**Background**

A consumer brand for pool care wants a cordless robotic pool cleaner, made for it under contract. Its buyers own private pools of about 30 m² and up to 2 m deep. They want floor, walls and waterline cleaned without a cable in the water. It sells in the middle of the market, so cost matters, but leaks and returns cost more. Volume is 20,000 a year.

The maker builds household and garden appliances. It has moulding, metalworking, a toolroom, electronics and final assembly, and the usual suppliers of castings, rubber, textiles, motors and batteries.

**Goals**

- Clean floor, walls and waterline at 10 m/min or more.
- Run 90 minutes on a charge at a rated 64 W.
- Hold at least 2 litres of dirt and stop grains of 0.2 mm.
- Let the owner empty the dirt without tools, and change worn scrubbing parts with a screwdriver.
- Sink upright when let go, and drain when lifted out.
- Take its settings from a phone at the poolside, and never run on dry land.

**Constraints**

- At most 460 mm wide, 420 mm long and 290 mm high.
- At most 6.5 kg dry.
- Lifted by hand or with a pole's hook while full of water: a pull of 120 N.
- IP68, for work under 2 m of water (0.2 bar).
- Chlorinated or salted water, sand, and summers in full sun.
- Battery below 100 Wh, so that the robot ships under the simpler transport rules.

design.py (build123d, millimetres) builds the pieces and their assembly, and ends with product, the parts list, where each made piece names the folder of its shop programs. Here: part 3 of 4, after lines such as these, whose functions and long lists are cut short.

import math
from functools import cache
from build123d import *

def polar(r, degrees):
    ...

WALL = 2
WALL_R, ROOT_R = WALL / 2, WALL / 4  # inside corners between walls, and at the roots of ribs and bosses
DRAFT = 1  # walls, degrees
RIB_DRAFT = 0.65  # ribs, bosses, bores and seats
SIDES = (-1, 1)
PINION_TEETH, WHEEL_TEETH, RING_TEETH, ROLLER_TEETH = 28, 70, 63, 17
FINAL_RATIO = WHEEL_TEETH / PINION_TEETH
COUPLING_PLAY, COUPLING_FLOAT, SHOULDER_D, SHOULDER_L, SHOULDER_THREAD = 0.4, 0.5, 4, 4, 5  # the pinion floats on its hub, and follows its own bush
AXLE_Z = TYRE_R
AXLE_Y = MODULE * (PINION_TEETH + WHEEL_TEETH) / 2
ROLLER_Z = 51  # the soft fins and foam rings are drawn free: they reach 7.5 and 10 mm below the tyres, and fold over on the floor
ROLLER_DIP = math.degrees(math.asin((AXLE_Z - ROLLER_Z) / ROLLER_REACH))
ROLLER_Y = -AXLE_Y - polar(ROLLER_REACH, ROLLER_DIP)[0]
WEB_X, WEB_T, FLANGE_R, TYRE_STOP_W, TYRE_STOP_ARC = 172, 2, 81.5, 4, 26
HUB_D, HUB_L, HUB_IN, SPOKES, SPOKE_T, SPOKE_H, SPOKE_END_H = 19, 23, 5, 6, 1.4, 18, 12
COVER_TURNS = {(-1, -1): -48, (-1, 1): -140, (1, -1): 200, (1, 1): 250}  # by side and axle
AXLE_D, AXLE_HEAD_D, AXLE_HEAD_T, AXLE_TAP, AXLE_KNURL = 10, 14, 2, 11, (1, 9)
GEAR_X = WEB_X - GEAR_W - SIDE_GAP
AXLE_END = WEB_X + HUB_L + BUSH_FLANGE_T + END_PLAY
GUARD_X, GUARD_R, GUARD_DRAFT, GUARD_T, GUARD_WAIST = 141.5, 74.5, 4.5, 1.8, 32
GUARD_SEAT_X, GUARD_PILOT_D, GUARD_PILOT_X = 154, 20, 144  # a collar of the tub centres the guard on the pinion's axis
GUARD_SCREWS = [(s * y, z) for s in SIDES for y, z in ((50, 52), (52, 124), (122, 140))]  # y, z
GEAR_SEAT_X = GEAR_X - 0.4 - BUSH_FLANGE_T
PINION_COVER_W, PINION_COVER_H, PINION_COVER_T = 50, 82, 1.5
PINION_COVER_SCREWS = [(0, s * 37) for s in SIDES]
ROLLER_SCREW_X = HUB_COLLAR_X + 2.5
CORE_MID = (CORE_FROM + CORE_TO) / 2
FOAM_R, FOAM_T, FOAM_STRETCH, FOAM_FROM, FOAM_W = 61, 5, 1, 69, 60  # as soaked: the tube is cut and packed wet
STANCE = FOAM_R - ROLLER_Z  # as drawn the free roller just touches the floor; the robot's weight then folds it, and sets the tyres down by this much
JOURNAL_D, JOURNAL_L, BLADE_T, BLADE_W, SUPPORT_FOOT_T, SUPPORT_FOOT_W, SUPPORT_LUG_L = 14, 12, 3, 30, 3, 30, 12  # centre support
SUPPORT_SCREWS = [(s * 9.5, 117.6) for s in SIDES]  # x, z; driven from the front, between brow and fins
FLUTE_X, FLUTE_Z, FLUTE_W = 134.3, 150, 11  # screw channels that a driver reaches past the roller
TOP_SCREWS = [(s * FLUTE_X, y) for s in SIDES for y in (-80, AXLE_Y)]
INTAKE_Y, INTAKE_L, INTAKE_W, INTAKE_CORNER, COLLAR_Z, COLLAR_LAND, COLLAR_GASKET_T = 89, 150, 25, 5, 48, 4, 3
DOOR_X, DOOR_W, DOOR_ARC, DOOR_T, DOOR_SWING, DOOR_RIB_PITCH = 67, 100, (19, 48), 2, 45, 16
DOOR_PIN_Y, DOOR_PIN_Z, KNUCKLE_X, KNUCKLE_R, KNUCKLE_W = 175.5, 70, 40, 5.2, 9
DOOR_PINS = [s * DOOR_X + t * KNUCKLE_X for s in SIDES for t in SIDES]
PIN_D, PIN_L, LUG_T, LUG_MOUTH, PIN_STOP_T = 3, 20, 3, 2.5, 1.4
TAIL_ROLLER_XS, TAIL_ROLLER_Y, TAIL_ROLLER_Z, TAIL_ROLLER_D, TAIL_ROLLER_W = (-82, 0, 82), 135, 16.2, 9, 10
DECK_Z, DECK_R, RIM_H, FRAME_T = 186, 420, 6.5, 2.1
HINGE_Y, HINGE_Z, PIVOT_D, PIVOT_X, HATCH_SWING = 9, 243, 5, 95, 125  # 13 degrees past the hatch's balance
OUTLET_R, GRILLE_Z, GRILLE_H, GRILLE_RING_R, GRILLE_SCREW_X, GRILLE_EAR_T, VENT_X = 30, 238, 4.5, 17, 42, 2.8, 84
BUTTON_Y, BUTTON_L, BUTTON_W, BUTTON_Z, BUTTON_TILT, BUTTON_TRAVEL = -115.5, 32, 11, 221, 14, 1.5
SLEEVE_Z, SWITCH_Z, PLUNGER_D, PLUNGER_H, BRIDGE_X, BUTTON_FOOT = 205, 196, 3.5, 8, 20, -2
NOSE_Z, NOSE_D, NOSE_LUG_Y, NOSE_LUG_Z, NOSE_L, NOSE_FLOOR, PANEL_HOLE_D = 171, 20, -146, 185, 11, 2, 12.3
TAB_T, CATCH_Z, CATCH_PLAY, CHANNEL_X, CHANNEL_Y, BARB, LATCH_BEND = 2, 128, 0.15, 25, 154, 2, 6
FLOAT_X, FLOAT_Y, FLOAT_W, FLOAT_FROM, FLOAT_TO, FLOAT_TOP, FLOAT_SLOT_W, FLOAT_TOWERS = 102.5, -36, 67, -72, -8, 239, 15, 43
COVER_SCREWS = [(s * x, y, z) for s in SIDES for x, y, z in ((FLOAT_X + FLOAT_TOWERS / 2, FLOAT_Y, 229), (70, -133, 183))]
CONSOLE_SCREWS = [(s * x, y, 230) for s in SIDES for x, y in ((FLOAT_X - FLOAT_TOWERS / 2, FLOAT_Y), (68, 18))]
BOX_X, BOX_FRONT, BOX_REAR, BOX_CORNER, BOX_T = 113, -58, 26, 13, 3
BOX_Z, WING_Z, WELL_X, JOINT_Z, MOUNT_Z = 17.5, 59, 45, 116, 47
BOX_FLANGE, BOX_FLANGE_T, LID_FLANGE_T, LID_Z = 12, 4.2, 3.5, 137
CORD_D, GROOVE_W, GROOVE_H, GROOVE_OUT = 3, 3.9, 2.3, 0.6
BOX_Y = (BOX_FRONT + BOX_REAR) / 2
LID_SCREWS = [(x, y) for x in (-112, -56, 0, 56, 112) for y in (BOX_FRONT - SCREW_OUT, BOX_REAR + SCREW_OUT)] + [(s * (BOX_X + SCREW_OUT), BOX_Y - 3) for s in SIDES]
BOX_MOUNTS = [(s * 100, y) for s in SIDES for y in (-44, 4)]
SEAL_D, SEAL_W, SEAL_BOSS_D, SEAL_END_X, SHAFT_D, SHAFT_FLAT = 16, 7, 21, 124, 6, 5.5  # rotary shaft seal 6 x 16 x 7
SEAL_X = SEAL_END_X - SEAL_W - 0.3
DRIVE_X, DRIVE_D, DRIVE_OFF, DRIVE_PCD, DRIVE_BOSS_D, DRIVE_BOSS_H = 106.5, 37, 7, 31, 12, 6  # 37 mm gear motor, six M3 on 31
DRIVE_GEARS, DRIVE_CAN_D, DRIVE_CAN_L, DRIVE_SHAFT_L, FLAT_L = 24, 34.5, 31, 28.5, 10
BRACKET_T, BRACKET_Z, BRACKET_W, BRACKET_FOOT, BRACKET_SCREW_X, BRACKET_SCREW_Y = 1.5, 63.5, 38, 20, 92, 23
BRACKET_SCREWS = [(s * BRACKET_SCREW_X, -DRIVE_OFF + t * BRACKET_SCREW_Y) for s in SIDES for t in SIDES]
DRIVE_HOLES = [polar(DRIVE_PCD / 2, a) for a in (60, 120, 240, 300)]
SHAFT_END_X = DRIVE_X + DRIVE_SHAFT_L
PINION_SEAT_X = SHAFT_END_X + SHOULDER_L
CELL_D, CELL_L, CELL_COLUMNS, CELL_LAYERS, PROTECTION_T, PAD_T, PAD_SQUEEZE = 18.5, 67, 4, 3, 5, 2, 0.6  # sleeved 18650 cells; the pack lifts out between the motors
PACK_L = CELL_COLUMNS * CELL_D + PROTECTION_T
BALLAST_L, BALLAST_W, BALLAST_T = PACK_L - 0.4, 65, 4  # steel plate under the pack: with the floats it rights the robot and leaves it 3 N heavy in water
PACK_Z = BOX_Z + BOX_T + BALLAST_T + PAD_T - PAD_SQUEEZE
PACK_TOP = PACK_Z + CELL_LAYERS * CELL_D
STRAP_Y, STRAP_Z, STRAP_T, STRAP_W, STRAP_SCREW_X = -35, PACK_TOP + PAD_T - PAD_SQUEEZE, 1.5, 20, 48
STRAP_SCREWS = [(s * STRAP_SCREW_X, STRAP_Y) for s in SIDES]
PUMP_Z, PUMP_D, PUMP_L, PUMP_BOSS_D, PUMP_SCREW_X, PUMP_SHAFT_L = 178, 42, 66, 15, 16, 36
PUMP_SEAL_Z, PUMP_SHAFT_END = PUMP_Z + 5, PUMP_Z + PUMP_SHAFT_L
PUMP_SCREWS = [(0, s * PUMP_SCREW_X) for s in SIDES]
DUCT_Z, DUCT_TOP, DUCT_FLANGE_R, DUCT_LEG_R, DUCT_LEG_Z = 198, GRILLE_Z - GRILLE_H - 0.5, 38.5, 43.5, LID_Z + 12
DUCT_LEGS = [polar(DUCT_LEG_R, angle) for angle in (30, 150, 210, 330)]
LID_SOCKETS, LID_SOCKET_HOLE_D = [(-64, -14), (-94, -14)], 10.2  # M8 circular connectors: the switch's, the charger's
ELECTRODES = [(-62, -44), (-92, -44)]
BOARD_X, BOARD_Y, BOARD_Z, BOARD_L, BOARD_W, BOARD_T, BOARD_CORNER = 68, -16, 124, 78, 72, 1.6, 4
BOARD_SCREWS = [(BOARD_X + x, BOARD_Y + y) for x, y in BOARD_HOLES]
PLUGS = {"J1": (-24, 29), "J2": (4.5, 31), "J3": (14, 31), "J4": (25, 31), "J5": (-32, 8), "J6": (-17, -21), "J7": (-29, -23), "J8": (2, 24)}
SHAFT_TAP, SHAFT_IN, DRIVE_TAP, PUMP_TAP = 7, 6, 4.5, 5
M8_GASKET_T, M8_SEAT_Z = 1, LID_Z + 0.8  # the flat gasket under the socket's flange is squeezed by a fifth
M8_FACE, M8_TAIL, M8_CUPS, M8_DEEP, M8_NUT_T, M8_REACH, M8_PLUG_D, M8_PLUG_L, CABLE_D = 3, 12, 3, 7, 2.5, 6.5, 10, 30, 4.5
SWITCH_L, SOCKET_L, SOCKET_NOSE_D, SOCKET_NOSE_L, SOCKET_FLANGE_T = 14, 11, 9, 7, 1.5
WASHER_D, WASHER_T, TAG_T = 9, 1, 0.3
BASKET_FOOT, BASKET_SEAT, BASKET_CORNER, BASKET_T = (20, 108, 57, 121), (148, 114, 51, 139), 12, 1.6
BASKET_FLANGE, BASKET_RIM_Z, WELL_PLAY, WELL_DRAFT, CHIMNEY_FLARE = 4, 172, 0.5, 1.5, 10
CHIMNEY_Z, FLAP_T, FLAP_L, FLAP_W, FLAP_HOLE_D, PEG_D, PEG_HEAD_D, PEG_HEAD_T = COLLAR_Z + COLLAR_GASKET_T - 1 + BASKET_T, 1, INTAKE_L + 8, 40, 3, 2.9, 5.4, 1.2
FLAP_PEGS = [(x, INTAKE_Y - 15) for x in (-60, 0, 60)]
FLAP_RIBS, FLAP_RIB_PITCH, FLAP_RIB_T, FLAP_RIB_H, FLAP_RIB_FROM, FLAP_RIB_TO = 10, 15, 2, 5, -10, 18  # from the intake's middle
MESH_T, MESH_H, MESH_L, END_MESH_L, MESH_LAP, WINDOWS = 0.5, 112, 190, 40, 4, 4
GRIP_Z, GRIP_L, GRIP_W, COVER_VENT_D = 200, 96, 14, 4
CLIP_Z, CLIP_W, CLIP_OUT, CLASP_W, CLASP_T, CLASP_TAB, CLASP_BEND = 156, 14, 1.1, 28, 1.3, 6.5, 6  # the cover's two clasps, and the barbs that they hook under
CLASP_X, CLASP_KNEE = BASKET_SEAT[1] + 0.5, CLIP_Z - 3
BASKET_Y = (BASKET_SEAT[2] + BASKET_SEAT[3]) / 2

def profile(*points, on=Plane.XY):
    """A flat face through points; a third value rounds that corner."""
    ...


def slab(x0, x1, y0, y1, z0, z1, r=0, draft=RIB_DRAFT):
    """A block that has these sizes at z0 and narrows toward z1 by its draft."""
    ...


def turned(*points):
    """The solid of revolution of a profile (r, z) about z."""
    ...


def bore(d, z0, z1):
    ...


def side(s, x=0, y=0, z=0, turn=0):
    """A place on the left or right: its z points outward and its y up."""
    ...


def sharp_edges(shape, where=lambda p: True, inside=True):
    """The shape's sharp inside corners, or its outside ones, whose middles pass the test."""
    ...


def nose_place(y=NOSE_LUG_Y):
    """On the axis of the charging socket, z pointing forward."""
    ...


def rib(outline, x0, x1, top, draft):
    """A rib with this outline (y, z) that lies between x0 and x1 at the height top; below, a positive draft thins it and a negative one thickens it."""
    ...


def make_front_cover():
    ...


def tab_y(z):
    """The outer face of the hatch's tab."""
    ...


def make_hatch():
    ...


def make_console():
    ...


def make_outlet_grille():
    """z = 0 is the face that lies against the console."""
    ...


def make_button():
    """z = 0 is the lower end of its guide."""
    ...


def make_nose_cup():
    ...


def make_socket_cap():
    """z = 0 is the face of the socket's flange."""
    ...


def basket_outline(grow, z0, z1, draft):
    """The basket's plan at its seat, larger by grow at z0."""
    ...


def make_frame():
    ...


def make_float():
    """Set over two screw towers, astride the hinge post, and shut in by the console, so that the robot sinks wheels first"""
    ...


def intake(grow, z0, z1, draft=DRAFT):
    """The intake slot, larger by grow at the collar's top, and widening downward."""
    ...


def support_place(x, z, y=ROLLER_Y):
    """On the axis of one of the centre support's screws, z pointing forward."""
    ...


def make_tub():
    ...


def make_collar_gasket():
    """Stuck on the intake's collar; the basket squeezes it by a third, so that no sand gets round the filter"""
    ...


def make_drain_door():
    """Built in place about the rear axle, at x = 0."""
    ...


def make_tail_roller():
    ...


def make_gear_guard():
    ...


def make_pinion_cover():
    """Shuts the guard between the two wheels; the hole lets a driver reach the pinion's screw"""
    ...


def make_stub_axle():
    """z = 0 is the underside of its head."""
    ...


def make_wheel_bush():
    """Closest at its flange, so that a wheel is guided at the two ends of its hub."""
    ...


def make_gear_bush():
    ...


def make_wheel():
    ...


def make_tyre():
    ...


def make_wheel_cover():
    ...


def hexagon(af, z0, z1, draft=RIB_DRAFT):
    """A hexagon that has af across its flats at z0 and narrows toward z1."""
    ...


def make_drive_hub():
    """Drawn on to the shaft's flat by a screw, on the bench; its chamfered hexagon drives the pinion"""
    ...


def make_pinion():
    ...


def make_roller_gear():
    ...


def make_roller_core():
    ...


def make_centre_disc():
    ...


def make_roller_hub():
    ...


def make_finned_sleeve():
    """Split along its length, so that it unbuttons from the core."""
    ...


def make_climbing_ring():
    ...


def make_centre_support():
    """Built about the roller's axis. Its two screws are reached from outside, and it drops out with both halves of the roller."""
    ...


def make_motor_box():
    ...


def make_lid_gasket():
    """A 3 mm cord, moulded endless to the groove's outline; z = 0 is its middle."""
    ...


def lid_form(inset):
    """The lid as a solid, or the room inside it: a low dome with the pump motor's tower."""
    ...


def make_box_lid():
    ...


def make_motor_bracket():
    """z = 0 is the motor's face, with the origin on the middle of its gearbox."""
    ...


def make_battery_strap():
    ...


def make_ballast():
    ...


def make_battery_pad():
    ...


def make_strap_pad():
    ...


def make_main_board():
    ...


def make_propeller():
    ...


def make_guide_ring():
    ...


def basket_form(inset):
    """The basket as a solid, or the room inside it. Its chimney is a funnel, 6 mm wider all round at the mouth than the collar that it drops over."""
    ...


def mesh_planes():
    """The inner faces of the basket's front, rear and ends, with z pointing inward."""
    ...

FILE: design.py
def basket_windows():
    """The openings of the front, the rear and each end."""
    pitch, half, walls = (MESH_L - MESH_LAP) / WINDOWS, MESH_H / 2 - MESH_LAP, []
    for k, plane in enumerate(mesh_planes()):
        width, middles = (pitch - MESH_LAP, [(i - (WINDOWS - 1) / 2) * pitch for i in range(WINDOWS)]) if k < 2 else (END_MESH_L - 2 * MESH_LAP, [0])
        walls.append([plane * slab(x - width / 2, x + width / 2, -half, half, 0.2, -3, 4, -12) for x in middles])
    return walls


@cache
def make_filter_basket():
    seat = BASKET_SEAT[0]
    with BuildPart() as basket:
        add([basket_form(0), basket_outline(BASKET_FLANGE, seat, seat + BASKET_T, DRAFT), basket_outline(0.3, seat, BASKET_RIM_Z, RIB_DRAFT)])
        add([basket_form(BASKET_T), basket_outline(-BASKET_T, seat, BASKET_RIM_Z, -RIB_DRAFT)], mode=Mode.SUBTRACT)
        barb = profile((CLASP_X - 1, CLIP_Z), (CLASP_X + CLIP_OUT, CLIP_Z), (CLASP_X + CLIP_OUT, CLIP_Z + 0.8), (CLASP_X - 1, CLIP_Z + 5), on=Plane.XZ.offset(-CLIP_W / 2))
        with Locations((0, BASKET_Y)), PolarLocations(0, 2):
            add(Solid.extrude(barb, (0, -CLIP_W, 0)))
        add(Pos(0, INTAKE_Y) * intake(0, CHIMNEY_Z, CHIMNEY_Z - 3), mode=Mode.SUBTRACT)
        add([window for wall in basket_windows() for window in wall], mode=Mode.SUBTRACT)
        for plane, length in zip(mesh_planes(), (MESH_L, MESH_L, END_MESH_L, END_MESH_L)):  # ledges locate the meshes for welding
            add(plane * slab(-length / 2, length / 2, -MESH_H / 2 - 8.7, -MESH_H / 2 - 0.05, -0.5, MESH_T))
        with Locations(*[(x, y, CHIMNEY_Z) for x, y in FLAP_PEGS]):
            add(turned((0, -0.5), (PEG_D / 2, -0.5), (PEG_D / 2, FLAP_T), (PEG_HEAD_D / 2, FLAP_T), (PEG_HEAD_D / 2, FLAP_T + PEG_HEAD_T, 0.8), (0, FLAP_T + PEG_HEAD_T)))  # hot-staked over the flap
    return basket.part


def grip_form(inset):
    return Pos(0, BASKET_Y) * slab(inset - GRIP_L / 2, GRIP_L / 2 - inset, inset - GRIP_W / 2, GRIP_W / 2 - inset, GRIP_Z - inset, BASKET_RIM_Z, 5 - inset, -2)


def clasp_eye():
    return side(1, 0, 0, CLIP_Z) * slab(-CLIP_W / 2 - 1, CLIP_W / 2 + 1, -0.2, 6, CLASP_X - 0.5, CLASP_X + CLASP_T + 1, 1, -DRAFT)


def clasp():
    """A springy loop that hangs outside the basket's end and hooks under its barb; a finger pulls the tab outward to free it."""
    x, top, knee = CLASP_X, BASKET_RIM_Z + BASKET_T / 2, CLASP_KNEE
    outline = [(x - 0.25, top), (x, knee), (x + CLASP_TAB - 0.7, knee - 3.4), (x + CLASP_TAB, knee - 2.2), (x + CLASP_T, knee + 0.8), (x + CLASP_T, top)]
    return Solid.extrude(profile(*outline, on=Plane.XZ.offset(-CLASP_W / 2)), (0, -CLASP_W, 0)) - clasp_eye()


@cache
def make_basket_cover():
    z = BASKET_RIM_Z
    with BuildPart() as cover:
        add(basket_outline(0.5 + CLASP_T, z, z + BASKET_T, DRAFT))
        add(basket_outline(-BASKET_T, z, z - 7, 2) - basket_outline(-2 * BASKET_T, z, z - 7, -RIB_DRAFT))
        add(grip_form(0))
        add(grip_form(BASKET_T), mode=Mode.SUBTRACT)
        with Locations((0, BASKET_Y)):
            with PolarLocations(0, 2):
                add(clasp())
            with Locations(*[(x, 0, GRIP_Z) for x in (-GRIP_L / 6, 0, GRIP_L / 6)], *[(s * 80, 0, z + BASKET_T) for s in SIDES]):  # air vents
                add(bore(COVER_VENT_D, 0, -BASKET_T), mode=Mode.SUBTRACT)
    return cover.part


def mesh(length):
    with BuildPart() as panel:
        with BuildSketch():
            RectangleRounded(length, MESH_H, 3)
        extrude(amount=MESH_T)
    return panel.part


@cache
def make_long_mesh():
    return mesh(MESH_L)


@cache
def make_end_mesh():
    return mesh(END_MESH_L)


@cache
def make_intake_flap():
    """Bends in the plain strip along its pegs. Its ribs bridge the intake, and carry the water that stands on it when the robot is lifted"""
    top = FLAP_T + FLAP_RIB_H
    outline = [(FLAP_RIB_FROM, FLAP_T), (FLAP_RIB_FROM + FLAP_RIB_H, top), (FLAP_RIB_TO - FLAP_RIB_H, top), (FLAP_RIB_TO, FLAP_T)]
    with BuildPart() as flap:
        with BuildSketch():
            RectangleRounded(FLAP_L, FLAP_W, 5)
            with Locations(*[(x, y - INTAKE_Y) for x, y in FLAP_PEGS]):
                Circle(FLAP_HOLE_D / 2, mode=Mode.SUBTRACT)
        extrude(amount=FLAP_T)
        with GridLocations(FLAP_RIB_PITCH, 0, FLAP_RIBS, 1):
            add(rib(outline, -FLAP_RIB_T / 2, FLAP_RIB_T / 2, top, -DRAFT))
        fillet(sharp_edges(flap.part), ROOT_R)
    return flap.part


# ---- Bought parts


def pan_screw(d, length, head_d, head_h, point=0):
    """z = 0 is the face that bears on the work."""
    r = head_d / 2
    with BuildPart() as screw:
        add(turned((0, -length), (0.1 * d if point else 0.38 * d, -length), (d / 2, (point or 0.12 * d) - length), (d / 2, 0), (r, 0), (r, 0.5 * head_h), (0.65 * r, head_h), (0, head_h)))
        with PolarLocations(0, 2, 0, 180):
            add(slab(-0.5 * r, 0.5 * r, -0.1 * d, 0.1 * d, head_h, 0.4 * head_h, draft=0), mode=Mode.SUBTRACT)
    return screw.part


def make_shoulder_screw():
    """z = 0 is the underside of its head."""
    tip = -SHOULDER_L - SHOULDER_THREAD
    with BuildPart() as screw:
        add(turned((0, tip), (1.15, tip), (1.5, tip + 0.35), (1.5, -SHOULDER_L), (SHOULDER_D / 2, -SHOULDER_L), (SHOULDER_D / 2, 0), (3.5, 0), (3.5, 3, 0.4), (0, 3)))
        add(hexagon(2, 3, 1, 0), mode=Mode.SUBTRACT)
    return screw.part


def washer(hole, d, t):
    with BuildPart() as part:
        add(turned((hole / 2, 0), (d / 2, 0), (d / 2, t), (hole / 2, t)))
    return part.part


def nut(d, af, t):
    with BuildPart() as part:
        add(hexagon(af, 0, t, 0))
        add(bore(d, 0, t), mode=Mode.SUBTRACT)
    return part.part


def make_pin():
    r = PIN_D / 2
    with BuildPart() as pin:
        add(turned((0, 0), (r - 0.3, 0), (r, 0.3), (r, PIN_L - 0.3), (r - 0.3, PIN_L), (0, PIN_L)))
    return pin.part


def make_shaft_seal():
    """z = 0 is the dry side; the sprung lip faces the water."""
    r, h, w = SHAFT_D / 2, (SEAL_D - SHAFT_D) / 2, SEAL_W
    case = [(0.93, 0), (1, 0.1), (1, 0.9), (0.93, 1), (0.76, 1), (0.72, 0.95), (0.72, 0.28)]
    lip = [(0.3, 0.28), (0.25, 0.42), (0.4, 0.6), (0.4, 0.75), (0.3, 0.95), (0.23, 0.95), (-0.01, 0.72), (0.205, 0.28), (0.22, 0)]
    with BuildPart() as seal:
        add(turned(*[(r + a * h, b * w) for a, b in case], *[(r + a * w, b * w) for a, b in lip]))
    return seal.part


def motor_shaft(length):
    """6 mm with a flat toward +y and an M3 hole in its end; z = 0 is the motor's face."""
    with BuildPart() as shaft:
        add(turned((0, -SHAFT_IN), (SHAFT_D / 2, -SHAFT_IN), (SHAFT_D / 2, length - 0.4), (SHAFT_D / 2 - 0.4, length), (0, length)))
        add([slab(-5, 5, SHAFT_FLAT - SHAFT_D / 2, 5, length - FLAT_L, length, draft=0), bore(3, length, length - SHAFT_TAP)], mode=Mode.SUBTRACT)
    return shaft.part


def make_drive_motor():
    """z = 0 is its face, with the origin on the gearbox's middle; the shaft stands off it toward +x."""
    end = -DRIVE_GEARS - DRIVE_CAN_L
    with BuildPart() as motor:
        add(turned((0, 0), (DRIVE_D / 2, 0), (DRIVE_D / 2, -DRIVE_GEARS), (DRIVE_CAN_D / 2, -DRIVE_GEARS), (DRIVE_CAN_D / 2, end, 2), (5, end), (5, end - 2.5), (0, end - 2.5)))
        with Locations((DRIVE_OFF, 0)):
            add(bore(DRIVE_BOSS_D, 0, DRIVE_BOSS_H))
            add(bore(SHAFT_D + 0.06, DRIVE_BOSS_H, -SHAFT_IN - 0.1), mode=Mode.SUBTRACT)
        with PolarLocations(DRIVE_PCD / 2, 6):
            add(bore(3, 0, -DRIVE_TAP - 1), mode=Mode.SUBTRACT)
        with Locations((-11, 0, end - 3), (11, 0, end - 3)):
            Box(0.5, 3, 6)  # terminals
    return motor.part


def make_pump_motor():
    with BuildPart() as motor:
        add(turned((0, 2.8), (PUMP_BOSS_D / 2, 2.8), (PUMP_BOSS_D / 2, 0), (PUMP_D / 2, 0, 1.5), (PUMP_D / 2, -PUMP_L, 1.5), (7.5, -PUMP_L), (7.5, -PUMP_L - 4), (0, -PUMP_L - 4)))
        add(bore(SHAFT_D + 0.06, 3, -SHAFT_IN - 0.1), mode=Mode.SUBTRACT)
        with Locations(*PUMP_SCREWS):
            add(bore(3, 0, -PUMP_TAP), mode=Mode.SUBTRACT)
        with Locations((0, -15, -PUMP_L - 3.5), (0, 15, -PUMP_L - 3.5)):
            Box(4.8, 0.5, 7)  # terminals
    return motor.part


def make_motor_potting():
    """Fills the tower round the pump motor's can, and leads its 13 W through the wall to the water: 24 K over the pool."""
    with BuildPart() as potting:
        add(lid_form(BOX_T) & bore(2 * PUMP_D, LID_Z - BOX_T + 1, PUMP_Z - 2))
        add(bore(PUMP_D, JOINT_Z, PUMP_Z), mode=Mode.SUBTRACT)
    return potting.part


def make_battery_pack():
    """Three layers of four cells in their sleeve, with the protection board along one side."""
    length, height = CELL_COLUMNS * CELL_D, CELL_LAYERS * CELL_D
    with BuildPart() as pack:
        with BuildSketch(Plane.XZ):
            with Locations((-PROTECTION_T / 2, height / 2)):
                with GridLocations(CELL_D, CELL_D, CELL_COLUMNS, CELL_LAYERS):
                    Circle(CELL_D / 2)
                Rectangle(length - 6, height - 6)
            with Locations((PACK_L / 2 - PROTECTION_T, height / 2)):
                RectangleRounded(2 * PROTECTION_T, height - 4, 2)
        extrude(amount=CELL_L / 2, both=True)
    return pack.part


def make_lid_socket():
    """M8 A panel socket on an M10 x 0.75 thread; z = 0 is its flange's seat."""
    with BuildPart() as socket:
        add(turned((0, -M8_TAIL - M8_CUPS), (2.3, -M8_TAIL - M8_CUPS), (2.3, -M8_TAIL), (5, -M8_TAIL), (5, 0), (6.5, 0), (6.5, M8_FACE), (4, M8_FACE), (4, M8_FACE - M8_DEEP), (2.7, M8_FACE - M8_DEEP), (2.7, M8_FACE - 0.6), (0, M8_FACE - 0.6)))
        add(slab(-0.5, 0.5, 1.8, 3, M8_FACE - M8_DEEP, M8_FACE, draft=0), mode=Mode.SUBTRACT)  # keyway
    return socket.part


def make_plug_ring():
    """The threaded ring of an M8 A cable plug; z = 0 is its front end."""
    with BuildPart() as collar:
        add(turned((3.3, 0), (4, 0), (4, M8_REACH), (5, M8_REACH), (5, 11), (2.6, 11), (2.6, 9), (3.3, 9)))
    return collar.part


def make_plug_body():
    """Straight and slim: with its lead it passes through the M12 panel hole and its nut."""
    r = M8_PLUG_D / 2
    with BuildPart() as body:
        add([bore(6.5, 0, 9), bore(5.1, 9, 11), turned((0, 11), (r, 11), (r, M8_PLUG_L - 7), (CABLE_D / 2 + 1, M8_PLUG_L), (0, M8_PLUG_L))])
        add(bore(5.5, 0, M8_REACH), mode=Mode.SUBTRACT)
        add(slab(-0.45, 0.45, 1.9, 3, 0, M8_REACH, draft=0))  # key
    return body.part


def make_switch():
    """M12 x 0.75 panel thread; z = 0 is the panel's face."""
    with BuildPart() as switch:
        add(turned((0, -SWITCH_L), (6, -SWITCH_L), (6, 0), (7, 0), (7, 1), (6, 1.5), (0, 1.5)))
        add(bore(PLUNGER_D + 0.1, 1.5, -3 - BUTTON_TRAVEL), mode=Mode.SUBTRACT)
    return switch.part


def make_switch_plunger():
    with BuildPart() as plunger:
        add(turned((0, -3), (PLUNGER_D / 2, -3), (PLUNGER_D / 2, PLUNGER_H, 0.6), (0, PLUNGER_H)))
    return plunger.part


def make_charging_socket():
    """M12 x 0.75 panel thread, two keyed pins; z = 0 is the panel's face."""
    r, top = SOCKET_NOSE_D / 2, SOCKET_FLANGE_T + SOCKET_NOSE_L
    with BuildPart() as socket:
        add(turned((0, -SOCKET_L), (6, -SOCKET_L), (6, 0), (7.5, 0), (7.5, SOCKET_FLANGE_T), (r, SOCKET_FLANGE_T), (r, top), (r - 1, top), (r - 1, SOCKET_FLANGE_T), (0, SOCKET_FLANGE_T)))
        with PolarLocations(1.7, 2):
            add(bore(1.2, 0, top - 1.5))
        add(slab(-0.6, 0.6, r - 1.8, r - 0.5, 0, top - 0.5, draft=0))  # key
    return socket.part


def make_solder_tag():
    with BuildPart() as tag:
        with BuildSketch():
            Circle(2.75)
            with Locations((5.25, 0)):
                SlotOverall(13.5, 3)
            Circle(1.6, mode=Mode.SUBTRACT)
            with Locations((10.5, 0)):
                Circle(0.7, mode=Mode.SUBTRACT)
        extrude(amount=TAG_T)
    return tag.part


def make_desiccant():
    with BuildPart() as sachet:
        Box(30, 16, 7, align=(Align.CENTER, Align.CENTER, Align.MIN))
        fillet(sachet.edges(), 2)
    return sachet.part


def copies(name, *numbers):
    """The copies with these numbers."""
    return [f"{name}-{n}" for n in numbers]


def every(name, count):
    return copies(name, *range(1, count + 1))


if __name__ == "__main__":
    flip = Rot(180, 0, 0)
    axles = [(s, t) for s in SIDES for t in SIDES]  # right front, right rear, left front, left rear
    wheels = [side(s, WEB_X, t * AXLE_Y, AXLE_Z) for s, t in axles]
    centres = [side(s, 0, 0, AXLE_Z) for s in SIDES]
    rollers = [side(s, 0, ROLLER_Y, ROLLER_Z, (90 + s * (90 + ROLLER_DIP)) * (1 - RING_TEETH / ROLLER_TEETH)) for s in SIDES]
    brackets = [side(s, DRIVE_X, -DRIVE_OFF, AXLE_Z) for s in SIDES]
    along_x = Rot(0, 90, 0) * Pos(0, 0, -PIN_L / 2)
    switch, socket, ceiling = Pos(0, BUTTON_Y, SWITCH_Z), nose_place() * Pos(0, 0, NOSE_FLOOR), LID_Z - BOX_T
    screw, short_screw, long_screw = (pan_screw(3.5, length, 6.6, 2.9, 2.8) for length in (13, 9.5, 25))
    pinion_screw = make_shoulder_screw()
    small_screw, m5_screw = pan_screw(2.9, 9.5, 5.5, 2.4, 2.3), pan_screw(5, 10, 9.5, 3.7)
    m3x5, m3x8 = (pan_screw(3, length, 5.6, 2.4) for length in (5, 8))
    pin, seal, sealing_washer, wheel_washer = make_pin(), make_shaft_seal(), washer(3, WASHER_D, WASHER_T), washer(5.3, 15, 1)
    drive_motor, drive_shaft, tag = make_drive_motor(), motor_shaft(DRIVE_SHAFT_L), make_solder_tag()
    panel_nut, socket_nut, m3_nut = nut(12, 14, 2), nut(10, 12, M8_NUT_T), nut(3, 5.5, 2.4)
    switch_port, charge_port = (Pos(x, y, M8_SEAT_Z) for x, y in LID_SOCKETS)
    plugged, socket_gasket = Pos(0, 0, M8_FACE - M8_REACH), washer(10, 13, M8_GASKET_T)
    assembly = Compound(children=[
        Pos() * make_tub(),  # Tub-1
        Pos() * make_frame(),  # Frame-1
        Pos() * make_front_cover(),  # Front cover-1
        Pos() * make_console(),  # Console-1
        Pos() * make_hatch(),  # Hatch-1
        *[Pos(s * FLOAT_X, 0) * make_float() for s in SIDES],  # Float
        Pos(0, 0, GRILLE_Z) * make_outlet_grille(),  # Outlet grille-1
        *[Pos(s * GRILLE_SCREW_X, 0, GRILLE_Z - GRILLE_EAR_T) * flip * small_screw for s in SIDES],  # Grille screw
        *[Pos(x, y, z - FRAME_T) * flip * screw for x, y, z in COVER_SCREWS + CONSOLE_SCREWS],  # Cover screw
        *[Pos(x, y, FLUTE_Z - WALL) * flip * screw for x, y in TOP_SCREWS],  # Frame screw
        Pos(0, BUTTON_Y, SLEEVE_Z) * make_button(),  # Button-1
        switch * make_switch(),  # Switch-1
        switch * make_switch_plunger(),  # Switch plunger-1
        nose_place() * make_nose_cup(),  # Nose cup-1
        socket * make_charging_socket(),  # Charging socket-1
        socket * Pos(0, 0, SOCKET_FLANGE_T) * make_socket_cap(),  # Socket cap-1
        *[place * flip * panel_nut for place in (switch * Pos(0, 0, -FRAME_T), nose_place(NOSE_LUG_Y + FRAME_T))],  # Panel nut
        *[Pos(s * DOOR_X, 0) * make_drain_door() for s in SIDES],  # Drain door
        *[Pos(x, DOOR_PIN_Y, DOOR_PIN_Z) * along_x * pin for x in DOOR_PINS],  # Door pin
        *[side(1, x, TAIL_ROLLER_Y, TAIL_ROLLER_Z) * make_tail_roller() for x in TAIL_ROLLER_XS],  # Tail roller
        *[Pos(x, TAIL_ROLLER_Y, TAIL_ROLLER_Z) * along_x * pin for x in TAIL_ROLLER_XS],  # Tail roller pin
        *[place * make_gear_guard() for place in centres],  # Gear guard
        *[side(s, GUARD_SEAT_X + WALL, y, z) * screw for s in SIDES for y, z in GUARD_SCREWS],  # Guard screw
        *[side(s, GUARD_X, t * AXLE_Y, AXLE_Z) * make_stub_axle() for s, t in axles],  # Stub axle
        *[side(s, GEAR_SEAT_X, y, z) * make_gear_bush() for s in SIDES for y, z in ((0, AXLE_Z), (ROLLER_Y, ROLLER_Z))],  # Gear bush
        *[place * make_wheel() for place in wheels],  # Wheel
        *[place * end * make_wheel_bush() for place in wheels for end in (Pos(0, 0, -HUB_IN) * flip, Pos(0, 0, HUB_L))],  # Wheel bush
        *[place * make_tyre() for place in wheels],  # Tyre
        *[place * Rot(0, 0, COVER_TURNS[axle]) * make_wheel_cover() for place, axle in zip(wheels, axles)],  # Wheel cover
        *[side(s, AXLE_END, t * AXLE_Y, AXLE_Z) * wheel_washer for s, t in axles],  # Wheel washer
        *[side(s, AXLE_END + 1, t * AXLE_Y, AXLE_Z) * m5_screw for s, t in axles],  # Wheel screw
        *[place * Pos(0, 0, SHAFT_END_X - FLAT_L) * make_drive_hub() for place in centres],  # Drive hub
        *[place * make_pinion() for place in centres],  # Pinion
        *[place * Pos(0, 0, WEB_X) * make_pinion_cover() for place in centres],  # Pinion cover
        *[place * Pos(x, y, WEB_X + PINION_COVER_T) * small_screw for place in centres for x, y in PINION_COVER_SCREWS],  # Pinion cover screw
        *[place * Pos(0, 0, PINION_SEAT_X) * pinion_screw for place in centres],  # Pinion screw
        *[place * make_roller_gear() for place in rollers],  # Roller gear
        *[place * Pos(0, 0, ROLLER_SCREW_X) * long_screw for place in rollers],  # Roller screw
        *[place * make_roller_hub() for place in rollers],  # Roller hub
        *[place * make_roller_core() for place in rollers],  # Roller core
        *[place * make_centre_disc() for place in rollers],  # Centre disc
        *[place * make_finned_sleeve() for place in rollers],  # Finned sleeve
        *[place * Pos(0, 0, FOAM_FROM) * make_climbing_ring() for place in rollers],  # Climbing ring
        Pos(0, ROLLER_Y, ROLLER_Z) * make_centre_support(),  # Centre support-1
        *[support_place(x, z, ROLLER_Y - SUPPORT_FOOT_T) * screw for x, z in SUPPORT_SCREWS],  # Support screw
        Pos(0, INTAKE_Y, COLLAR_Z) * make_collar_gasket(),  # Collar gasket-1
        Pos() * make_motor_box(),  # Motor box-1
        *[Pos(x, y, MOUNT_Z - WALL) * flip * screw for x, y in BOX_MOUNTS],  # Mount screw
        *[place * Pos(0, 0, SEAL_X) * seal for place in centres],  # Drive seal
        Pos(0, BOX_Y, BOX_Z + BOX_T) * make_ballast(),  # Ballast-1
        Pos(0, BOX_Y, BOX_Z + BOX_T + BALLAST_T) * make_battery_pad(),  # Battery pad-1
        Pos(0, BOX_Y, PACK_Z) * make_battery_pack(),  # Battery pack-1
        Pos(0, STRAP_Y, STRAP_Z) * make_battery_strap(),  # Battery strap-1
        Pos(0, STRAP_Y, STRAP_Z - PAD_T) * make_strap_pad(),  # Strap pad-1
        *[Pos(x, y, STRAP_Z + STRAP_T) * short_screw for x, y in STRAP_SCREWS],  # Strap screw
        *[place * make_motor_bracket() for place in brackets],  # Motor bracket
        *[place * Rot(0, 0, 90 - 90 * s) * drive_motor for place, s in zip(brackets, SIDES)],  # Drive motor
        *[place * Pos(0, 0, DRIVE_X) * drive_shaft for place in centres],  # Drive shaft
        *[place * Pos(x, y, BRACKET_T) * m3x5 for place in brackets for x, y in DRIVE_HOLES],  # Motor screw
        *[Pos(x, y, BRACKET_Z + BRACKET_T) * short_screw for x, y in BRACKET_SCREWS],  # Bracket screw
        Pos(-82, -46, WING_Z + BOX_T) * make_desiccant(),  # Desiccant-1
        Pos(0, 0, JOINT_Z - GROOVE_H / 2) * make_lid_gasket(),  # Lid gasket-1
        Pos() * make_box_lid(),  # Box lid-1
        *[Pos(x, y, JOINT_Z + LID_FLANGE_T) * screw for x, y in LID_SCREWS],  # Lid screw
        *[Pos(0, 0, PUMP_SEAL_Z + k * SEAL_W) * seal for k in range(2)],  # Pump seal
        Pos(0, 0, PUMP_Z) * make_pump_motor(),  # Pump motor-1
        Pos(0, 0, PUMP_Z) * motor_shaft(PUMP_SHAFT_L),  # Pump shaft-1
        Pos() * make_motor_potting(),  # Motor potting-1
        *[Pos(x, y, z) * sealing_washer for places, z in ((PUMP_SCREWS, PUMP_Z + BOX_T), (ELECTRODES, LID_Z)) for x, y in places],  # Sealing washer
        *[Pos(x, y, PUMP_Z + BOX_T + WASHER_T) * m3x8 for x, y in PUMP_SCREWS],  # Pump screw
        *[Pos(x, y, LID_Z + WASHER_T) * m3x8 for x, y in ELECTRODES],  # Water electrode
        *[Pos(x, y, ceiling - TAG_T) * tag for x, y in ELECTRODES],  # Solder tag
        *[Pos(x, y, ceiling - TAG_T) * flip * m3_nut for x, y in ELECTRODES],  # Electrode nut
        *[Pos(x, y, LID_Z) * socket_gasket for x, y in LID_SOCKETS],  # Socket gasket
        switch_port * make_lid_socket(),  # Switch lead socket-1
        switch_port * plugged * make_plug_body(),  # Switch lead plug-1
        switch_port * plugged * make_plug_ring(),  # Switch lead ring-1
        charge_port * make_lid_socket(),  # Charge lead socket-1
        charge_port * plugged * make_plug_body(),  # Charge lead plug-1
        charge_port * plugged * make_plug_ring(),  # Charge lead ring-1
        *[Pos(x, y, ceiling) * flip * socket_nut for x, y in LID_SOCKETS],  # Socket nut
        Pos(BOARD_X, BOARD_Y, BOARD_Z) * flip * make_main_board(),  # Main board-1
        *[Pos(x, y, BOARD_Z - BOARD_T) * flip * small_screw for x, y in BOARD_SCREWS],  # Board screw
        Pos() * make_propeller(),  # Propeller-1
        Pos(0, 0, PUMP_SHAFT_END + 3) * m3x8,  # Propeller screw-1
        Pos() * make_guide_ring(),  # Guide ring-1
        *[Pos(x, y, DUCT_LEG_Z + WALL) * screw for x, y in DUCT_LEGS],  # Guide ring screw
        Pos() * make_filter_basket(),  # Filter basket-1
        *[Location(plane) * make_long_mesh() for plane in mesh_planes()[:2]],  # Long filter mesh
        *[Location(plane) * make_end_mesh() for plane in mesh_planes()[2:]],  # End filter mesh
        Pos(0, INTAKE_Y, CHIMNEY_Z) * make_intake_flap(),  # Intake flap-1
        Pos() * make_basket_cover(),  # Basket cover-1
    ])
    assembly.location = Pos(0, 0, STANCE)

    def raised(x, y, z):
        return [x, y, z + STANCE]

    def made(name, material, finish, **more):
        return {name: {"folder": name.lower().replace(" ", "_"), "material": material, "finish": finish, **more}}

    def unit(description, material, finish, grams, *threads):
        return {"bought": description, "material": material, "finish": finish, "grams": grams, **({"threads": list(threads)} if threads else {})}

    def thread(male, d, pitch, z0, z1, x=0, y=0):
        return {"male": male, "d": d, "pitch": pitch, "from": [x, y, z0], "to": [x, y, z1]}

    def stainless(standard, *names):
        return {name: {"bought": standard, "material": "stainless steel 316", "finish": "stainless steel"} for name in names}

    def put(names, way=None, travel=40):
        return {"put": [names] if isinstance(names, str) else names, **({"from": way, "travel": travel} if way else {})}

    def hinge(name, moves, at, axis=(1, 0, 0), **more):
        return {"name": name, "type": "hinge", "on": "chassis", "moves": moves, "at": raised(*at), "axis": list(axis), **more}

    UP, DOWN, FORE, AFT = [0, 0, 1], [0, 0, -1], [0, -1, 0], [0, 1, 0]
    BLUE, BLACK, PALE, GREY = "#4a90ea plastic", "#2b2b2d plastic", "#d2d3d6 plastic", "#34373a rubber"
    HANDS = list(zip((1, 2), SIDES, ("right", "left")))
    WHEELS = [(k + 1, s, t, f"{'right' if s < 0 else 'left'} {'front' if t < 0 else 'rear'} wheel") for k, (s, t) in enumerate(axles)]
    GEAR_MOTOR = "gear motor 37 mm, 12 V, 100 rpm, 0.5 N m rated, 1.8 N m and 3 A stalled, long shaft tapped M3"
    PUMP_MOTOR = "brushed DC motor 42 mm, 12 V, 45 W, 3000 rpm, 0.1 N m, ball bearings, shaft tapped M3"
    SWITCH = "sealed push switch 12 mm, momentary, IP68, two-colour LED ring, potted lead"
    SEAL = unit("rotary shaft seal 6 x 16 x 7, type A, nbr, stainless spring", "rubber NBR", "black rubber", 2.7)

    def connector(lead, pins):
        socket, plug = f"circular connector M8 A, {pins} pins, panel, front mount, 30 V, 3 A, IP68", f"circular cable plug M8 A, {pins} pins, straight, moulded on its lead, 10 mm across, 30 V, 3 A, IP68"
        return {f"{lead} socket": unit(socket, "stainless steel 316", "stainless steel", 6.3, thread(True, 10, 0.75, 0, -M8_TAIL), thread(False, 8, 1, M8_FACE, M8_FACE - M8_DEEP)),
                f"{lead} plug": unit(plug, "pa66", "black plastic", 3.3), f"{lead} ring": unit(plug, "stainless steel 316", "stainless steel", 2.7, thread(True, 8, 1, 0, M8_REACH))}

    # Supply: the pack gives 11.1 V (12.6 V full) through its protection board (15 A), the 10 A fuse F1 and the electronic switch Q1 of the main board.
    # Rails: 11.1 V for the three drives, 5.5 A in use and 10 A with both gear motors stalled and the pump at its limit; 3.3 V, 0.4 A, from converter U1 for controller, radio and gyroscope.
    # Battery: 2 cores to J1, and its thermistor's pair to J8. Charging socket, 12.6 V, 1.2 A: 2 cores through the lid's 3-pin connector to J2 and the charge switch Q4, Q5,
    # which keeps the socket's pins dead; the controller closes it only while it senses a charger and the pack is between 0 and 45 C.
    # Right and left gear motor, held at 52 rpm by their voltage and current, ramped up and limited to 2 A, which is 1.2 N m: MOSFET bridges Q10 to Q21, 2 cores each from J3 and J4. Pump motor, 4 A, ramped up and limited to 6 A: transistor Q3, 2 cores from J5.
    # Each of the three has a shunt of its own, which monitor U4 reads in steps of 4 mA; above 1.5 A on a gear motor or 6 A on the pump its alarm opens Q1, whatever the controller does.
    # Switch and its LED ring: 4 cores through the lid's 4-pin connector to J6. Water electrodes: one core each to J7.
    # The leads from the box to the lid have service loops, so that the lid can lie beside the box; the two outer leads have slack enough to lift the top and unscrew their plugs.
    # There is no emergency stop: the button, an overload or dry electrodes open Q1, which cuts all drives.
    def cable(d, finish, *points):
        return {"d": d, "finish": finish, "through": [["chassis", raised(*p), list(way)] for p, way in points]}

    def plug(name):
        x, y = PLUGS[name]
        return BOARD_X + x, BOARD_Y - y, BOARD_Z - BOARD_T - 6

    def to_plug(name, dx=0, dy=0, straight=10):
        x, y, z = plug(name)
        return ((x + dx, y + dy, z - straight), UP), ((x + dx, y + dy, z), UP)

    def service_loop(y, x):
        return ((x, y, 90.5), RIGHT), ((x - 10, y, 100.5), UP), ((x, y, 110.5), LEFT), ((18, y, 98), LEFT)

    RIGHT, LEFT = [-1, 0, 0], [1, 0, 0]
    motor_end, pack_end = DRIVE_X - DRIVE_GEARS - DRIVE_CAN_L - 6, BOX_Y - CELL_L / 2 + 2
    poles = list(zip(SIDES, ("red rubber", "black rubber")))
    to_port = lambda x, y: (((x, y - 44, 164), (0, 0.8, 0.6)), ((x, y - 15.5, 179.8), AFT), ((x, y, M8_SEAT_Z + M8_FACE - M8_REACH + M8_PLUG_L), DOWN))
    cups = lambda at: ((*at, M8_SEAT_Z - M8_TAIL - M8_CUPS), DOWN)
    leads = [
        *[cable(2.6, colour, ((33 + 2 * t, pack_end, PACK_TOP - 2), UP), ((20, pack_end - 3 + 1.5 * t, 90.5), RIGHT), *service_loop(pack_end - 4 + 1.5 * t, -70), *to_plug("J1", -2 * t, straight=3)) for t, colour in poles],
        *[cable(1.2, "white rubber", ((38, pack_end + t, PACK_TOP - 2), UP), ((26, pack_end + 1.5 + 0.7 * t, 92.5), RIGHT), *service_loop(pack_end + 1.5 + 0.7 * t, -70), *to_plug("J8", t, straight=6)) for t in SIDES],
        *[cable(1.8, colour, ((-motor_end, 11 * t - DRIVE_OFF, AXLE_Z), LEFT), ((2 * t - 30, -27, 89), FORE), ((-46, -t - 37, 90.5), RIGHT), *service_loop(-t - 37, -80), ((62, -t - 39, 96), LEFT), *to_plug("J3", 1.25 * t, straight=5)) for t, colour in poles],
        *[cable(1.8, colour, ((motor_end, 11 * t - DRIVE_OFF, AXLE_Z), RIGHT), ((8, 2 * t - 28, 88), (-0.7, -0.7, 0)), ((-22, t - 41.5, 90.5), RIGHT), *service_loop(t - 41.5, -55), ((70, t - 43, 93), LEFT), *to_plug("J4", 1.25 * t, straight=5)) for t, colour in poles],
        *[cable(2.2, colour, ((0, 15 * t, PUMP_Z - PUMP_L - 7), DOWN), ((18, 8 * t - 12, 93), LEFT), *to_plug("J5", dy=2 * t)) for t, colour in poles],
        cable(CABLE_D, "black rubber", ((0, BUTTON_Y, SWITCH_Z - SWITCH_L), DOWN), ((0, BUTTON_Y, 164), DOWN), ((24, -118, 141), LEFT), ((46, -118, 139), LEFT), ((66, -99, 138), AFT), ((46, -80, 138), RIGHT), ((-36, -84, 144), RIGHT), *to_port(*LID_SOCKETS[0])),
        cable(CABLE_D, "black rubber", ((0, NOSE_LUG_Y - NOSE_FLOOR + SOCKET_L, NOSE_Z), AFT), ((-1, -122, 156), DOWN), ((-26, -130, 134), RIGHT), ((-92, -134, 134), RIGHT), ((-116, -108, 138), AFT), *to_port(*LID_SOCKETS[1])),
        cable(3, "black rubber", cups(LID_SOCKETS[0]), ((-48, -10, 109), (0.9, 0.2, -0.3)), ((0, 5, 99), LEFT), ((34, 5, 100), LEFT), (plug("J6"), UP)),
        cable(2.6, "black rubber", cups(LID_SOCKETS[1]), ((LID_SOCKETS[1][0] + 10, -28, 109), (0.7, -0.7, -0.2)), ((0, -32, 102), LEFT), ((54, -35, 101), LEFT), (plug("J2"), UP)),
        *[cable(1.2, "white rubber", ((x + 10.5, y, ceiling - TAG_T), DOWN), ((x + 25, y - 8 - t, 118), LEFT), ((16, -30 - t, 110), (0.7, 0.7, 0)), ((30, -6, 106 + t), AFT), *to_plug("J7", t, straight=3)) for t, (x, y) in zip(SIDES, ELECTRODES)],
    ]

    product = {
        "name": "Cordless robotic pool cleaner",
        "yearly": 20000,
        "pieces": {
            **made("Tub", "ASA", BLACK), **made("Frame", "ASA", BLACK), **made("Gear guard", "ASA", BLACK), **made("Pinion cover", "ASA", BLACK),
            **made("Float", "foam", "white plastic"),  # closed-cell polypropylene
            **made("Front cover", "ASA", BLUE), **made("Console", "ASA", BLUE), **made("Hatch", "ASA", BLUE), **made("Outlet grille", "ASA", BLUE),
            **made("Button", "PC", "#26262a plastic"), **made("Nose cup", "ASA", BLACK), **made("Socket cap", "rubber EPDM", "black rubber"),
            **made("Drain door", "acetal (POM)", PALE), **made("Tail roller", "acetal (POM)", BLACK),
            **made("Stub axle", "stainless steel 316", "stainless steel", threads=[thread(False, 5, 0.8, AXLE_END - GUARD_X, AXLE_END - GUARD_X - AXLE_TAP)]),
            **made("Gear bush", "acetal (POM)", PALE), **made("Wheel bush", "acetal (POM)", PALE),
            **made("Wheel", "acetal (POM)", "#48494c plastic"), **made("Tyre", "TPE", "#2c2e31 rubber"), **made("Wheel cover", "ASA", PALE),
            **made("Drive hub", "sintered stainless steel", "stainless steel"), **made("Pinion", "acetal (POM)", BLACK), **made("Roller gear", "acetal (POM)", PALE),
            **made("Roller hub", "acetal (POM)", PALE), **made("Roller core", "ABS", BLACK), **made("Centre disc", "acetal (POM)", PALE),
            **made("Finned sleeve", "TPE", "#232426 rubber"), **made("Centre support", "acetal (POM)", BLACK),
            **made("Climbing ring", "foam", GREY),  # open-cell PVA, which fills with water and turns soft
            **made("Motor box", "PC-ABS", BLACK), **made("Box lid", "PC-ABS", BLACK), **made("Lid gasket", "silicone", "red rubber"),
            **made("Motor bracket", "galvanised steel DX51D", "zinc steel"), **made("Battery strap", "galvanised steel DX51D", "zinc steel"),
            **made("Ballast", "mild steel S235", "zinc steel"), **made("Collar gasket", "foam", "black rubber"), **made("Battery pad", "foam", "black rubber"), **made("Strap pad", "foam", "black rubber"),
            **made("Main board", "FR4", "green"), **made("Propeller", "PP-GF30", BLACK), **made("Guide ring", "PP-GF30", BLACK),
            **made("Filter basket", "PP", PALE, set=True), **made("Basket cover", "PP", PALE), **made("Intake flap", "silicone", "white rubber"),
            **made("Long filter mesh", "PP", "white plastic"), **made("End filter mesh", "PP", "white plastic"),  # woven, 180 micron; drawn as sheet
            "Drive motor": unit(GEAR_MOTOR, "steel", "zinc steel", 158, *[thread(False, 3, 0.5, 0, -DRIVE_TAP, *polar(DRIVE_PCD / 2, a)) for a in range(0, 360, 60)]),
            "Drive shaft": unit(GEAR_MOTOR, "stainless steel 316", "stainless steel", 8, thread(False, 3, 0.5, DRIVE_SHAFT_L, DRIVE_SHAFT_L - SHAFT_TAP)),
            "Pump motor": unit(PUMP_MOTOR, "steel", "zinc steel", 340, *[thread(False, 3, 0.5, 0, -PUMP_TAP, x, y) for x, y in PUMP_SCREWS]),
            "Pump shaft": unit(PUMP_MOTOR, "stainless steel 316", "stainless steel", 10, thread(False, 3, 0.5, PUMP_SHAFT_L, PUMP_SHAFT_L - SHAFT_TAP)),
            "Battery pack": unit("lithium-ion battery pack 3S4P 18650, 11.1 V, 8.8 Ah, with protection board and thermistor", "steel", "#2a62b8 plastic", 580),
            "Motor potting": unit("heat-conducting silicone potting compound, 1.5 W/mK", "silicone", "grey rubber", 13),
            "Pinion screw": unit("shoulder screw 4 x 4, M3 x 5, hexagon socket, stainless, with a locking patch", "stainless steel 316", "stainless steel", 1.5, thread(True, 3, 0.5, -SHOULDER_L, -SHOULDER_L - SHOULDER_THREAD)),
            "Drive seal": SEAL, "Pump seal": SEAL,
            "Switch": unit(SWITCH, "stainless steel 316", "stainless steel", 7, thread(True, 12, 0.75, 0, -SWITCH_L)),
            "Switch plunger": unit(SWITCH, "stainless steel 316", "stainless steel", 1),
            "Charging socket": unit("charging socket M12, 2 keyed pins, 12.6 V 5 A, IP68, potted lead", "PA6", "black plastic", 5, thread(True, 12, 0.75, 0, -SOCKET_L)),
            "Panel nut": unit("thin panel nut M12x0.75, hexagon 14, 2 thick, stainless", "stainless steel 316", "stainless steel", 1, thread(False, 12, 0.75, 0, 2)),
            **connector("Switch lead", 4), **connector("Charge lead", 3),
            "Socket gasket": unit("flat rubber gasket 10 x 13 x 1, EPDM", "rubber EPDM", "black rubber", 0.1),
            "Socket nut": unit("thin panel nut M10x0.75, hexagon 12, 2.5 thick, stainless", "stainless steel 316", "stainless steel", 1, thread(False, 10, 0.75, 0, M8_NUT_T)),
            "Sealing washer": unit("bonded sealing washer M3, 3 x 9 x 1, stainless and EPDM", "stainless steel 316", "stainless steel", 0.35),
            "Wheel washer": unit("large washer ISO7093 M5, 15 x 1, stainless", "stainless steel 316", "stainless steel", 1.2),
            "Solder tag": unit("solder tag M3, straight", "brass, tinned", "tinned", 0.105),
            "Desiccant": unit("silica gel sachet 3 g", "paper", "white", 3),
            **stainless("TAPPING 3.5x13", "Cover screw", "Frame screw", "Guard screw", "Mount screw", "Lid screw", "Guide ring screw", "Support screw"),
            **stainless("TAPPING 3.5x9.5", "Strap screw", "Bracket screw"), **stainless("TAPPING 2.9x9.5", "Grille screw", "Board screw", "Pinion cover screw"),
            **stainless("TAPPING 3.5x25", "Roller screw"),  # only keeps the gear in the hub: the hexagon carries the torque
            **stainless("ISO7045 M3x5", "Motor screw"), **stainless("ISO7045 M3x8", "Pump screw", "Propeller screw"), **stainless("ISO7045 M5x10", "Wheel screw"),  # each with a locking patch
            **stainless("ISO7045 M3x8", "Water electrode"), **stainless("ISO4032 M3", "Electrode nut"), **stainless("ISO2338 3x20", "Door pin", "Tail roller pin"),
        },
        "bodies": {
            "chassis": ["Tub-1"],
            **{name: [f"Wheel-{k}", f"Tyre-{k}", f"Wheel cover-{k}", *copies("Wheel bush", 2 * k - 1, 2 * k)] for k, s, t, name in WHEELS},
            **{f"{hand} pinion": [f"{name}-{k}" for name in ("Pinion", "Drive hub", "Pinion screw", "Drive shaft")] for k, s, hand in HANDS},
            **{f"{hand} roller": [f"{name}-{k}" for name in ("Roller core", "Roller hub", "Centre disc", "Finned sleeve", "Climbing ring", "Roller gear", "Roller screw")] for k, s, hand in HANDS},
            "propeller": ["Propeller-1", "Propeller screw-1", "Pump shaft-1"],
            "hatch": ["Hatch-1"],
            "filter": ["Filter basket-1", "Basket cover-1", "Intake flap-1", *every("Long filter mesh", 2), *every("End filter mesh", 2)],
            "button": ["Button-1", "Switch plunger-1"],
            "socket cap": ["Socket cap-1"],
            **{f"{hand} drain door": [f"Drain door-{k}"] for k, s, hand in HANDS},
            **{f"tail roller {k}": [f"Tail roller-{k}"] for k in (1, 2, 3)},
        },
        "joins": [
            *[[f"Stub axle-{k}", f"Gear guard-{(k + 1) // 2}", "press"] for k in range(1, 5)],  # knurled, and headed
            *[[f"Gear bush-{k}", f"Gear guard-{(k + 1) // 2}", "press"] for k in range(1, 5)],  # every bush is shut in by its flange
            *[[f"Wheel bush-{k}", f"Wheel-{(k + 1) // 2}", "press"] for k in range(1, 9)],
            *[[f"Wheel cover-{k}", f"Wheel-{k}", "snap"] for k in range(1, 5)],
            *[[f"{name}-{k}", f"Roller core-{k}", "press"] for k in (1, 2) for name in ("Roller hub", "Centre disc")],  # keyed, and shut in between support and guard
            *[[f"Tyre-{k}", f"Wheel-{k}", "press"] for k in range(1, 5)],  # stretched on between two shoulders, and keyed
            *[[f"Drive hub-{k}", f"Drive shaft-{k}", "press"] for k in (1, 2)],
            *[[f"Finned sleeve-{k}", f"Roller core-{k}", "snap"] for k in (1, 2)],  # buttoned on the studs
            *[[f"Climbing ring-{k}", f"Finned sleeve-{k}", "press"] for k in (1, 2)],  # stretched over the fins, between their steps and horns
            *[[name, "Tub-1", "snap"] for name in every("Door pin", 4) + every("Tail roller pin", 3)],
            *[[name, "Motor box-1", "press"] for name in every("Drive seal", 2)],
            *[[name, "Box lid-1", "press"] for name in every("Pump seal", 2)],
            *[[name, "Filter basket-1", "weld"] for name in every("Long filter mesh", 2) + every("End filter mesh", 2)],  # ultrasonic
            ["Intake flap-1", "Filter basket-1", "stake"], ["Basket cover-1", "Filter basket-1", "snap"],
            ["Button-1", "Switch plunger-1", "rests"],
            ["Battery pad-1", "Ballast-1", "glue"], ["Ballast-1", "Motor box-1", "glue"], ["Strap pad-1", "Battery strap-1", "glue"],  # stuck on with adhesive tape
            ["Desiccant-1", "Motor box-1", "glue"], ["Collar gasket-1", "Tub-1", "glue"],  # likewise
            ["Motor potting-1", "Pump motor-1", "glue"],
        ],
        "joints": [
            *[hinge(f"{hand} pinion", f"{hand} pinion", (s * GEAR_X, 0, AXLE_Z)) for k, s, hand in HANDS],
            *[hinge(name, name, (s * (WEB_X + HUB_L / 2), t * AXLE_Y, AXLE_Z)) for k, s, t, name in WHEELS],
            *[hinge(f"{hand} roller", f"{hand} roller", (s * CORE_MID, ROLLER_Y, ROLLER_Z)) for k, s, hand in HANDS],
            hinge("pump", "propeller", (0, 0, PUMP_Z), UP),
            hinge("hatch", "hatch", (0, HINGE_Y, HINGE_Z), range=[0, HATCH_SWING], after={"latch": LATCH_BEND}),
            {"name": "filter", "type": "slide", "on": "chassis", "moves": "filter", "at": raised(0, BASKET_Y, BASKET_SEAT[0]), "axis": UP, "range": [0, 150], "comes_out": True, "holds_by": "hand", "after": {"latch": LATCH_BEND, "hatch": HATCH_SWING}},
            {"name": "button", "type": "slide", "on": "chassis", "moves": "button", "at": raised(0, BUTTON_Y, SLEEVE_Z), "axis": UP, "range": [-BUTTON_TRAVEL, 0], "holds_by": ["Switch plunger-1", "Switch-1"]},
            {"name": "socket cap", "type": "slide", "on": "chassis", "moves": "socket cap", "at": raised(0, NOSE_LUG_Y, NOSE_Z), "axis": FORE, "range": [0, 20], "comes_out": True, "holds_by": ["Socket cap-1", "Charging socket-1"]},
            *[hinge(f"{hand} drain door", f"{hand} drain door", (s * DOOR_X, DOOR_PIN_Y, DOOR_PIN_Z), range=[0, DOOR_SWING], holds_by="posed") for k, s, hand in HANDS],  # the pump sucks them shut; out of the pool they fall open
            *[hinge(f"tail roller {k + 1}", f"tail roller {k + 1}", (x, TAIL_ROLLER_Y, TAIL_ROLLER_Z)) for k, x in enumerate(TAIL_ROLLER_XS)],
        ],
        "limbs": [{"name": "latch", "of": "Hatch-1", "box": [[-60, 155, 110], [60, 175, 151]], "at": raised(0, tab_y(151) - TAB_T / 2, 151), "axis": [1, 0, 0], "range": [0, LATCH_BEND]},
                  {"name": "intake flap", "of": "Intake flap-1", "box": [[-FLAP_L, -11, -1], [FLAP_L, FLAP_W, FLAP_RIB_H + 2]], "at": raised(0, INTAKE_Y - 11, CHIMNEY_Z + FLAP_T / 2), "axis": [1, 0, 0], "range": [0, 60]},
                  *[{"name": f"{hand} clasp", "of": "Basket cover-1", "box": [[x, BASKET_Y + t * CLASP_W, z] for x, t, z in zip(sorted((s * (CLASP_X - 0.5), s * (CLASP_X + 10))), SIDES, (BASKET_SEAT[0], BASKET_RIM_Z - 0.5))],
                     "at": raised(s * (CLASP_X + CLASP_T / 2), BASKET_Y, BASKET_RIM_Z - 0.5), "axis": [0, -s, 0], "range": [0, CLASP_BEND]} for k, s, hand in HANDS]],
        "stops": [
            {"joint": "hatch", "at": 0, "between": ["Hatch-1", "Frame-1"]}, {"joint": "hatch", "at": HATCH_SWING, "between": ["Hatch-1", "Frame-1"]},
            {"joint": "filter", "at": 0, "between": ["Filter basket-1", "Frame-1"]},
            {"joint": "button", "at": -BUTTON_TRAVEL, "between": ["Switch plunger-1", "Switch-1"]},  # the spring and the upper stop are the switch's own
            {"joint": "socket cap", "at": 0, "between": ["Socket cap-1", "Charging socket-1"]},
            *[{"joint": f"{hand} drain door", "at": at, "between": [f"Drain door-{k}", "Tub-1"]} for k, s, hand in HANDS for at in (0, DOOR_SWING)],
        ],
        "couples": [
            *[{"follows": f"{hand} pinion", "drive": f"{hand} front wheel", "ratio": -FINAL_RATIO, "between": [f"Pinion-{k}", f"Wheel-{2 * k - 1}"]} for k, s, hand in HANDS],
            *[{"follows": f"{hand} rear wheel", "drive": f"{hand} pinion", "ratio": -1 / FINAL_RATIO, "between": [f"Wheel-{2 * k}", f"Pinion-{k}"]} for k, s, hand in HANDS],
            *[{"follows": f"{hand} roller", "drive": f"{hand} front wheel", "ratio": RING_TEETH / ROLLER_TEETH, "between": [f"Roller gear-{k}", f"Wheel-{2 * k - 1}"]} for k, s, hand in HANDS],
        ],
        "drives": [
            *[{"joint": f"{hand} front wheel", "by": [f"Drive motor-{k}", f"Drive shaft-{k}"], "rated": 1.15, "peak": 2.7, "speed": 126} for k, s, hand in HANDS],  # 11 m/min; the motor turns the pinion, and is rated here at the wheel
            {"joint": "pump", "by": ["Pump motor-1", "Pump shaft-1"], "rated": 0.1, "peak": 0.15, "speed": 18000},
        ],
        "rolls": {"along": FORE, "wheels": [[name, f"Tyre-{k}"] for k, s, t, name in WHEELS]},
        "cables": leads,
        "order": [
            {"group": "lid", "steps": [
                put("Box lid-1"), put("Pump seal-1", UP), put("Pump seal-2", UP), put(["Pump motor-1", "Pump shaft-1"], DOWN, 110),
                put(every("Sealing washer", 4), UP), put(every("Pump screw", 2) + every("Water electrode", 2), UP), {"put": ["Motor potting-1"], "in_place": "poured"},
                put(every("Solder tag", 2), DOWN), put(every("Electrode nut", 2), DOWN), put(every("Socket gasket", 2), UP), put(["Switch lead socket-1", "Charge lead socket-1"], UP), put(every("Socket nut", 2), DOWN),
                put("Main board-1", DOWN), put(every("Board screw", 4), DOWN)]},
            *[{"group": f"{hand} motor", "steps": [
                put([f"Drive motor-{k}", f"Drive shaft-{k}"]), put(f"Motor bracket-{k}", [s, 0, 0], 60), put(copies("Motor screw", *range(4 * k - 3, 4 * k + 1)), [s, 0, 0])]} for k, s, hand in HANDS],
            {"group": "strap", "steps": [put("Battery strap-1"), put("Strap pad-1", DOWN)]},
            {"group": "sealed unit", "steps": [
                put("Motor box-1"), *[put(f"Drive seal-{k}", [s, 0, 0]) for k, s, hand in HANDS],
                *[{"put": [f"@{hand} motor"], "path": [[-26 * s, 0, 0], [0, 0, 70]]} for k, s, hand in HANDS], put(every("Bracket screw", 4), UP, 70),
                put("Ballast-1", UP, 110), put("Battery pad-1", UP, 110), put("Battery pack-1", UP, 110), put("@strap", UP, 70), put(every("Strap screw", 2), UP, 80), put("Desiccant-1", UP, 80),
                put("Lid gasket-1", UP), put("@lid", UP, 50), put(every("Lid screw", 12), UP),
                put("Propeller-1", UP), put("Propeller screw-1", UP), put("Guide ring-1", UP, 90), put(every("Guide ring screw", 4), UP, 100),
                *[put(f"Drive hub-{k}", [s, 0, 0]) for k, s, hand in HANDS]]},
            *[{"group": f"{hand} door", "steps": [put(f"Drain door-{k}"), put(f"Door pin-{2 * k - 1}", [-1, 0, 0]), put(f"Door pin-{2 * k}", [1, 0, 0])]} for k, s, hand in HANDS],
            *[{"group": f"tail roller {k}", "steps": [put(f"Tail roller-{k}"), put(f"Tail roller pin-{k}", [1, 0, 0])]} for k in (1, 2, 3)],
            {"group": "filter", "steps": [
                put("Filter basket-1"), put("Intake flap-1", UP, 110),
                *[{"put": [name], "path": [list(plane.z_dir * 4), [0, 0, 130]]} for name, plane in zip(every("Long filter mesh", 2) + every("End filter mesh", 2), mesh_planes())],
                put("Basket cover-1", UP)]},
            {"group": "console", "steps": [put("Console-1"), put("Outlet grille-1", DOWN), put(every("Grille screw", 2), DOWN)]},
            {"group": "top", "steps": [
                put("Frame-1"), put(["Switch-1", "Switch plunger-1"], UP), put("Panel nut-1", DOWN, 60), put("Button-1", UP),
                put("Nose cup-1", FORE), put("Charging socket-1", FORE), {"put": ["Panel nut-2"], "path": [[0, 10, 0], [0, 0, -70]]},
                put(every("Float", 2), UP, 70), put("@filter", UP, 190), put("Hatch-1", UP, 140), put("@console", UP, 60), put("Front cover-1", UP, 100), put(every("Cover screw", 8), DOWN, 110), put("Socket cap-1", FORE)]},
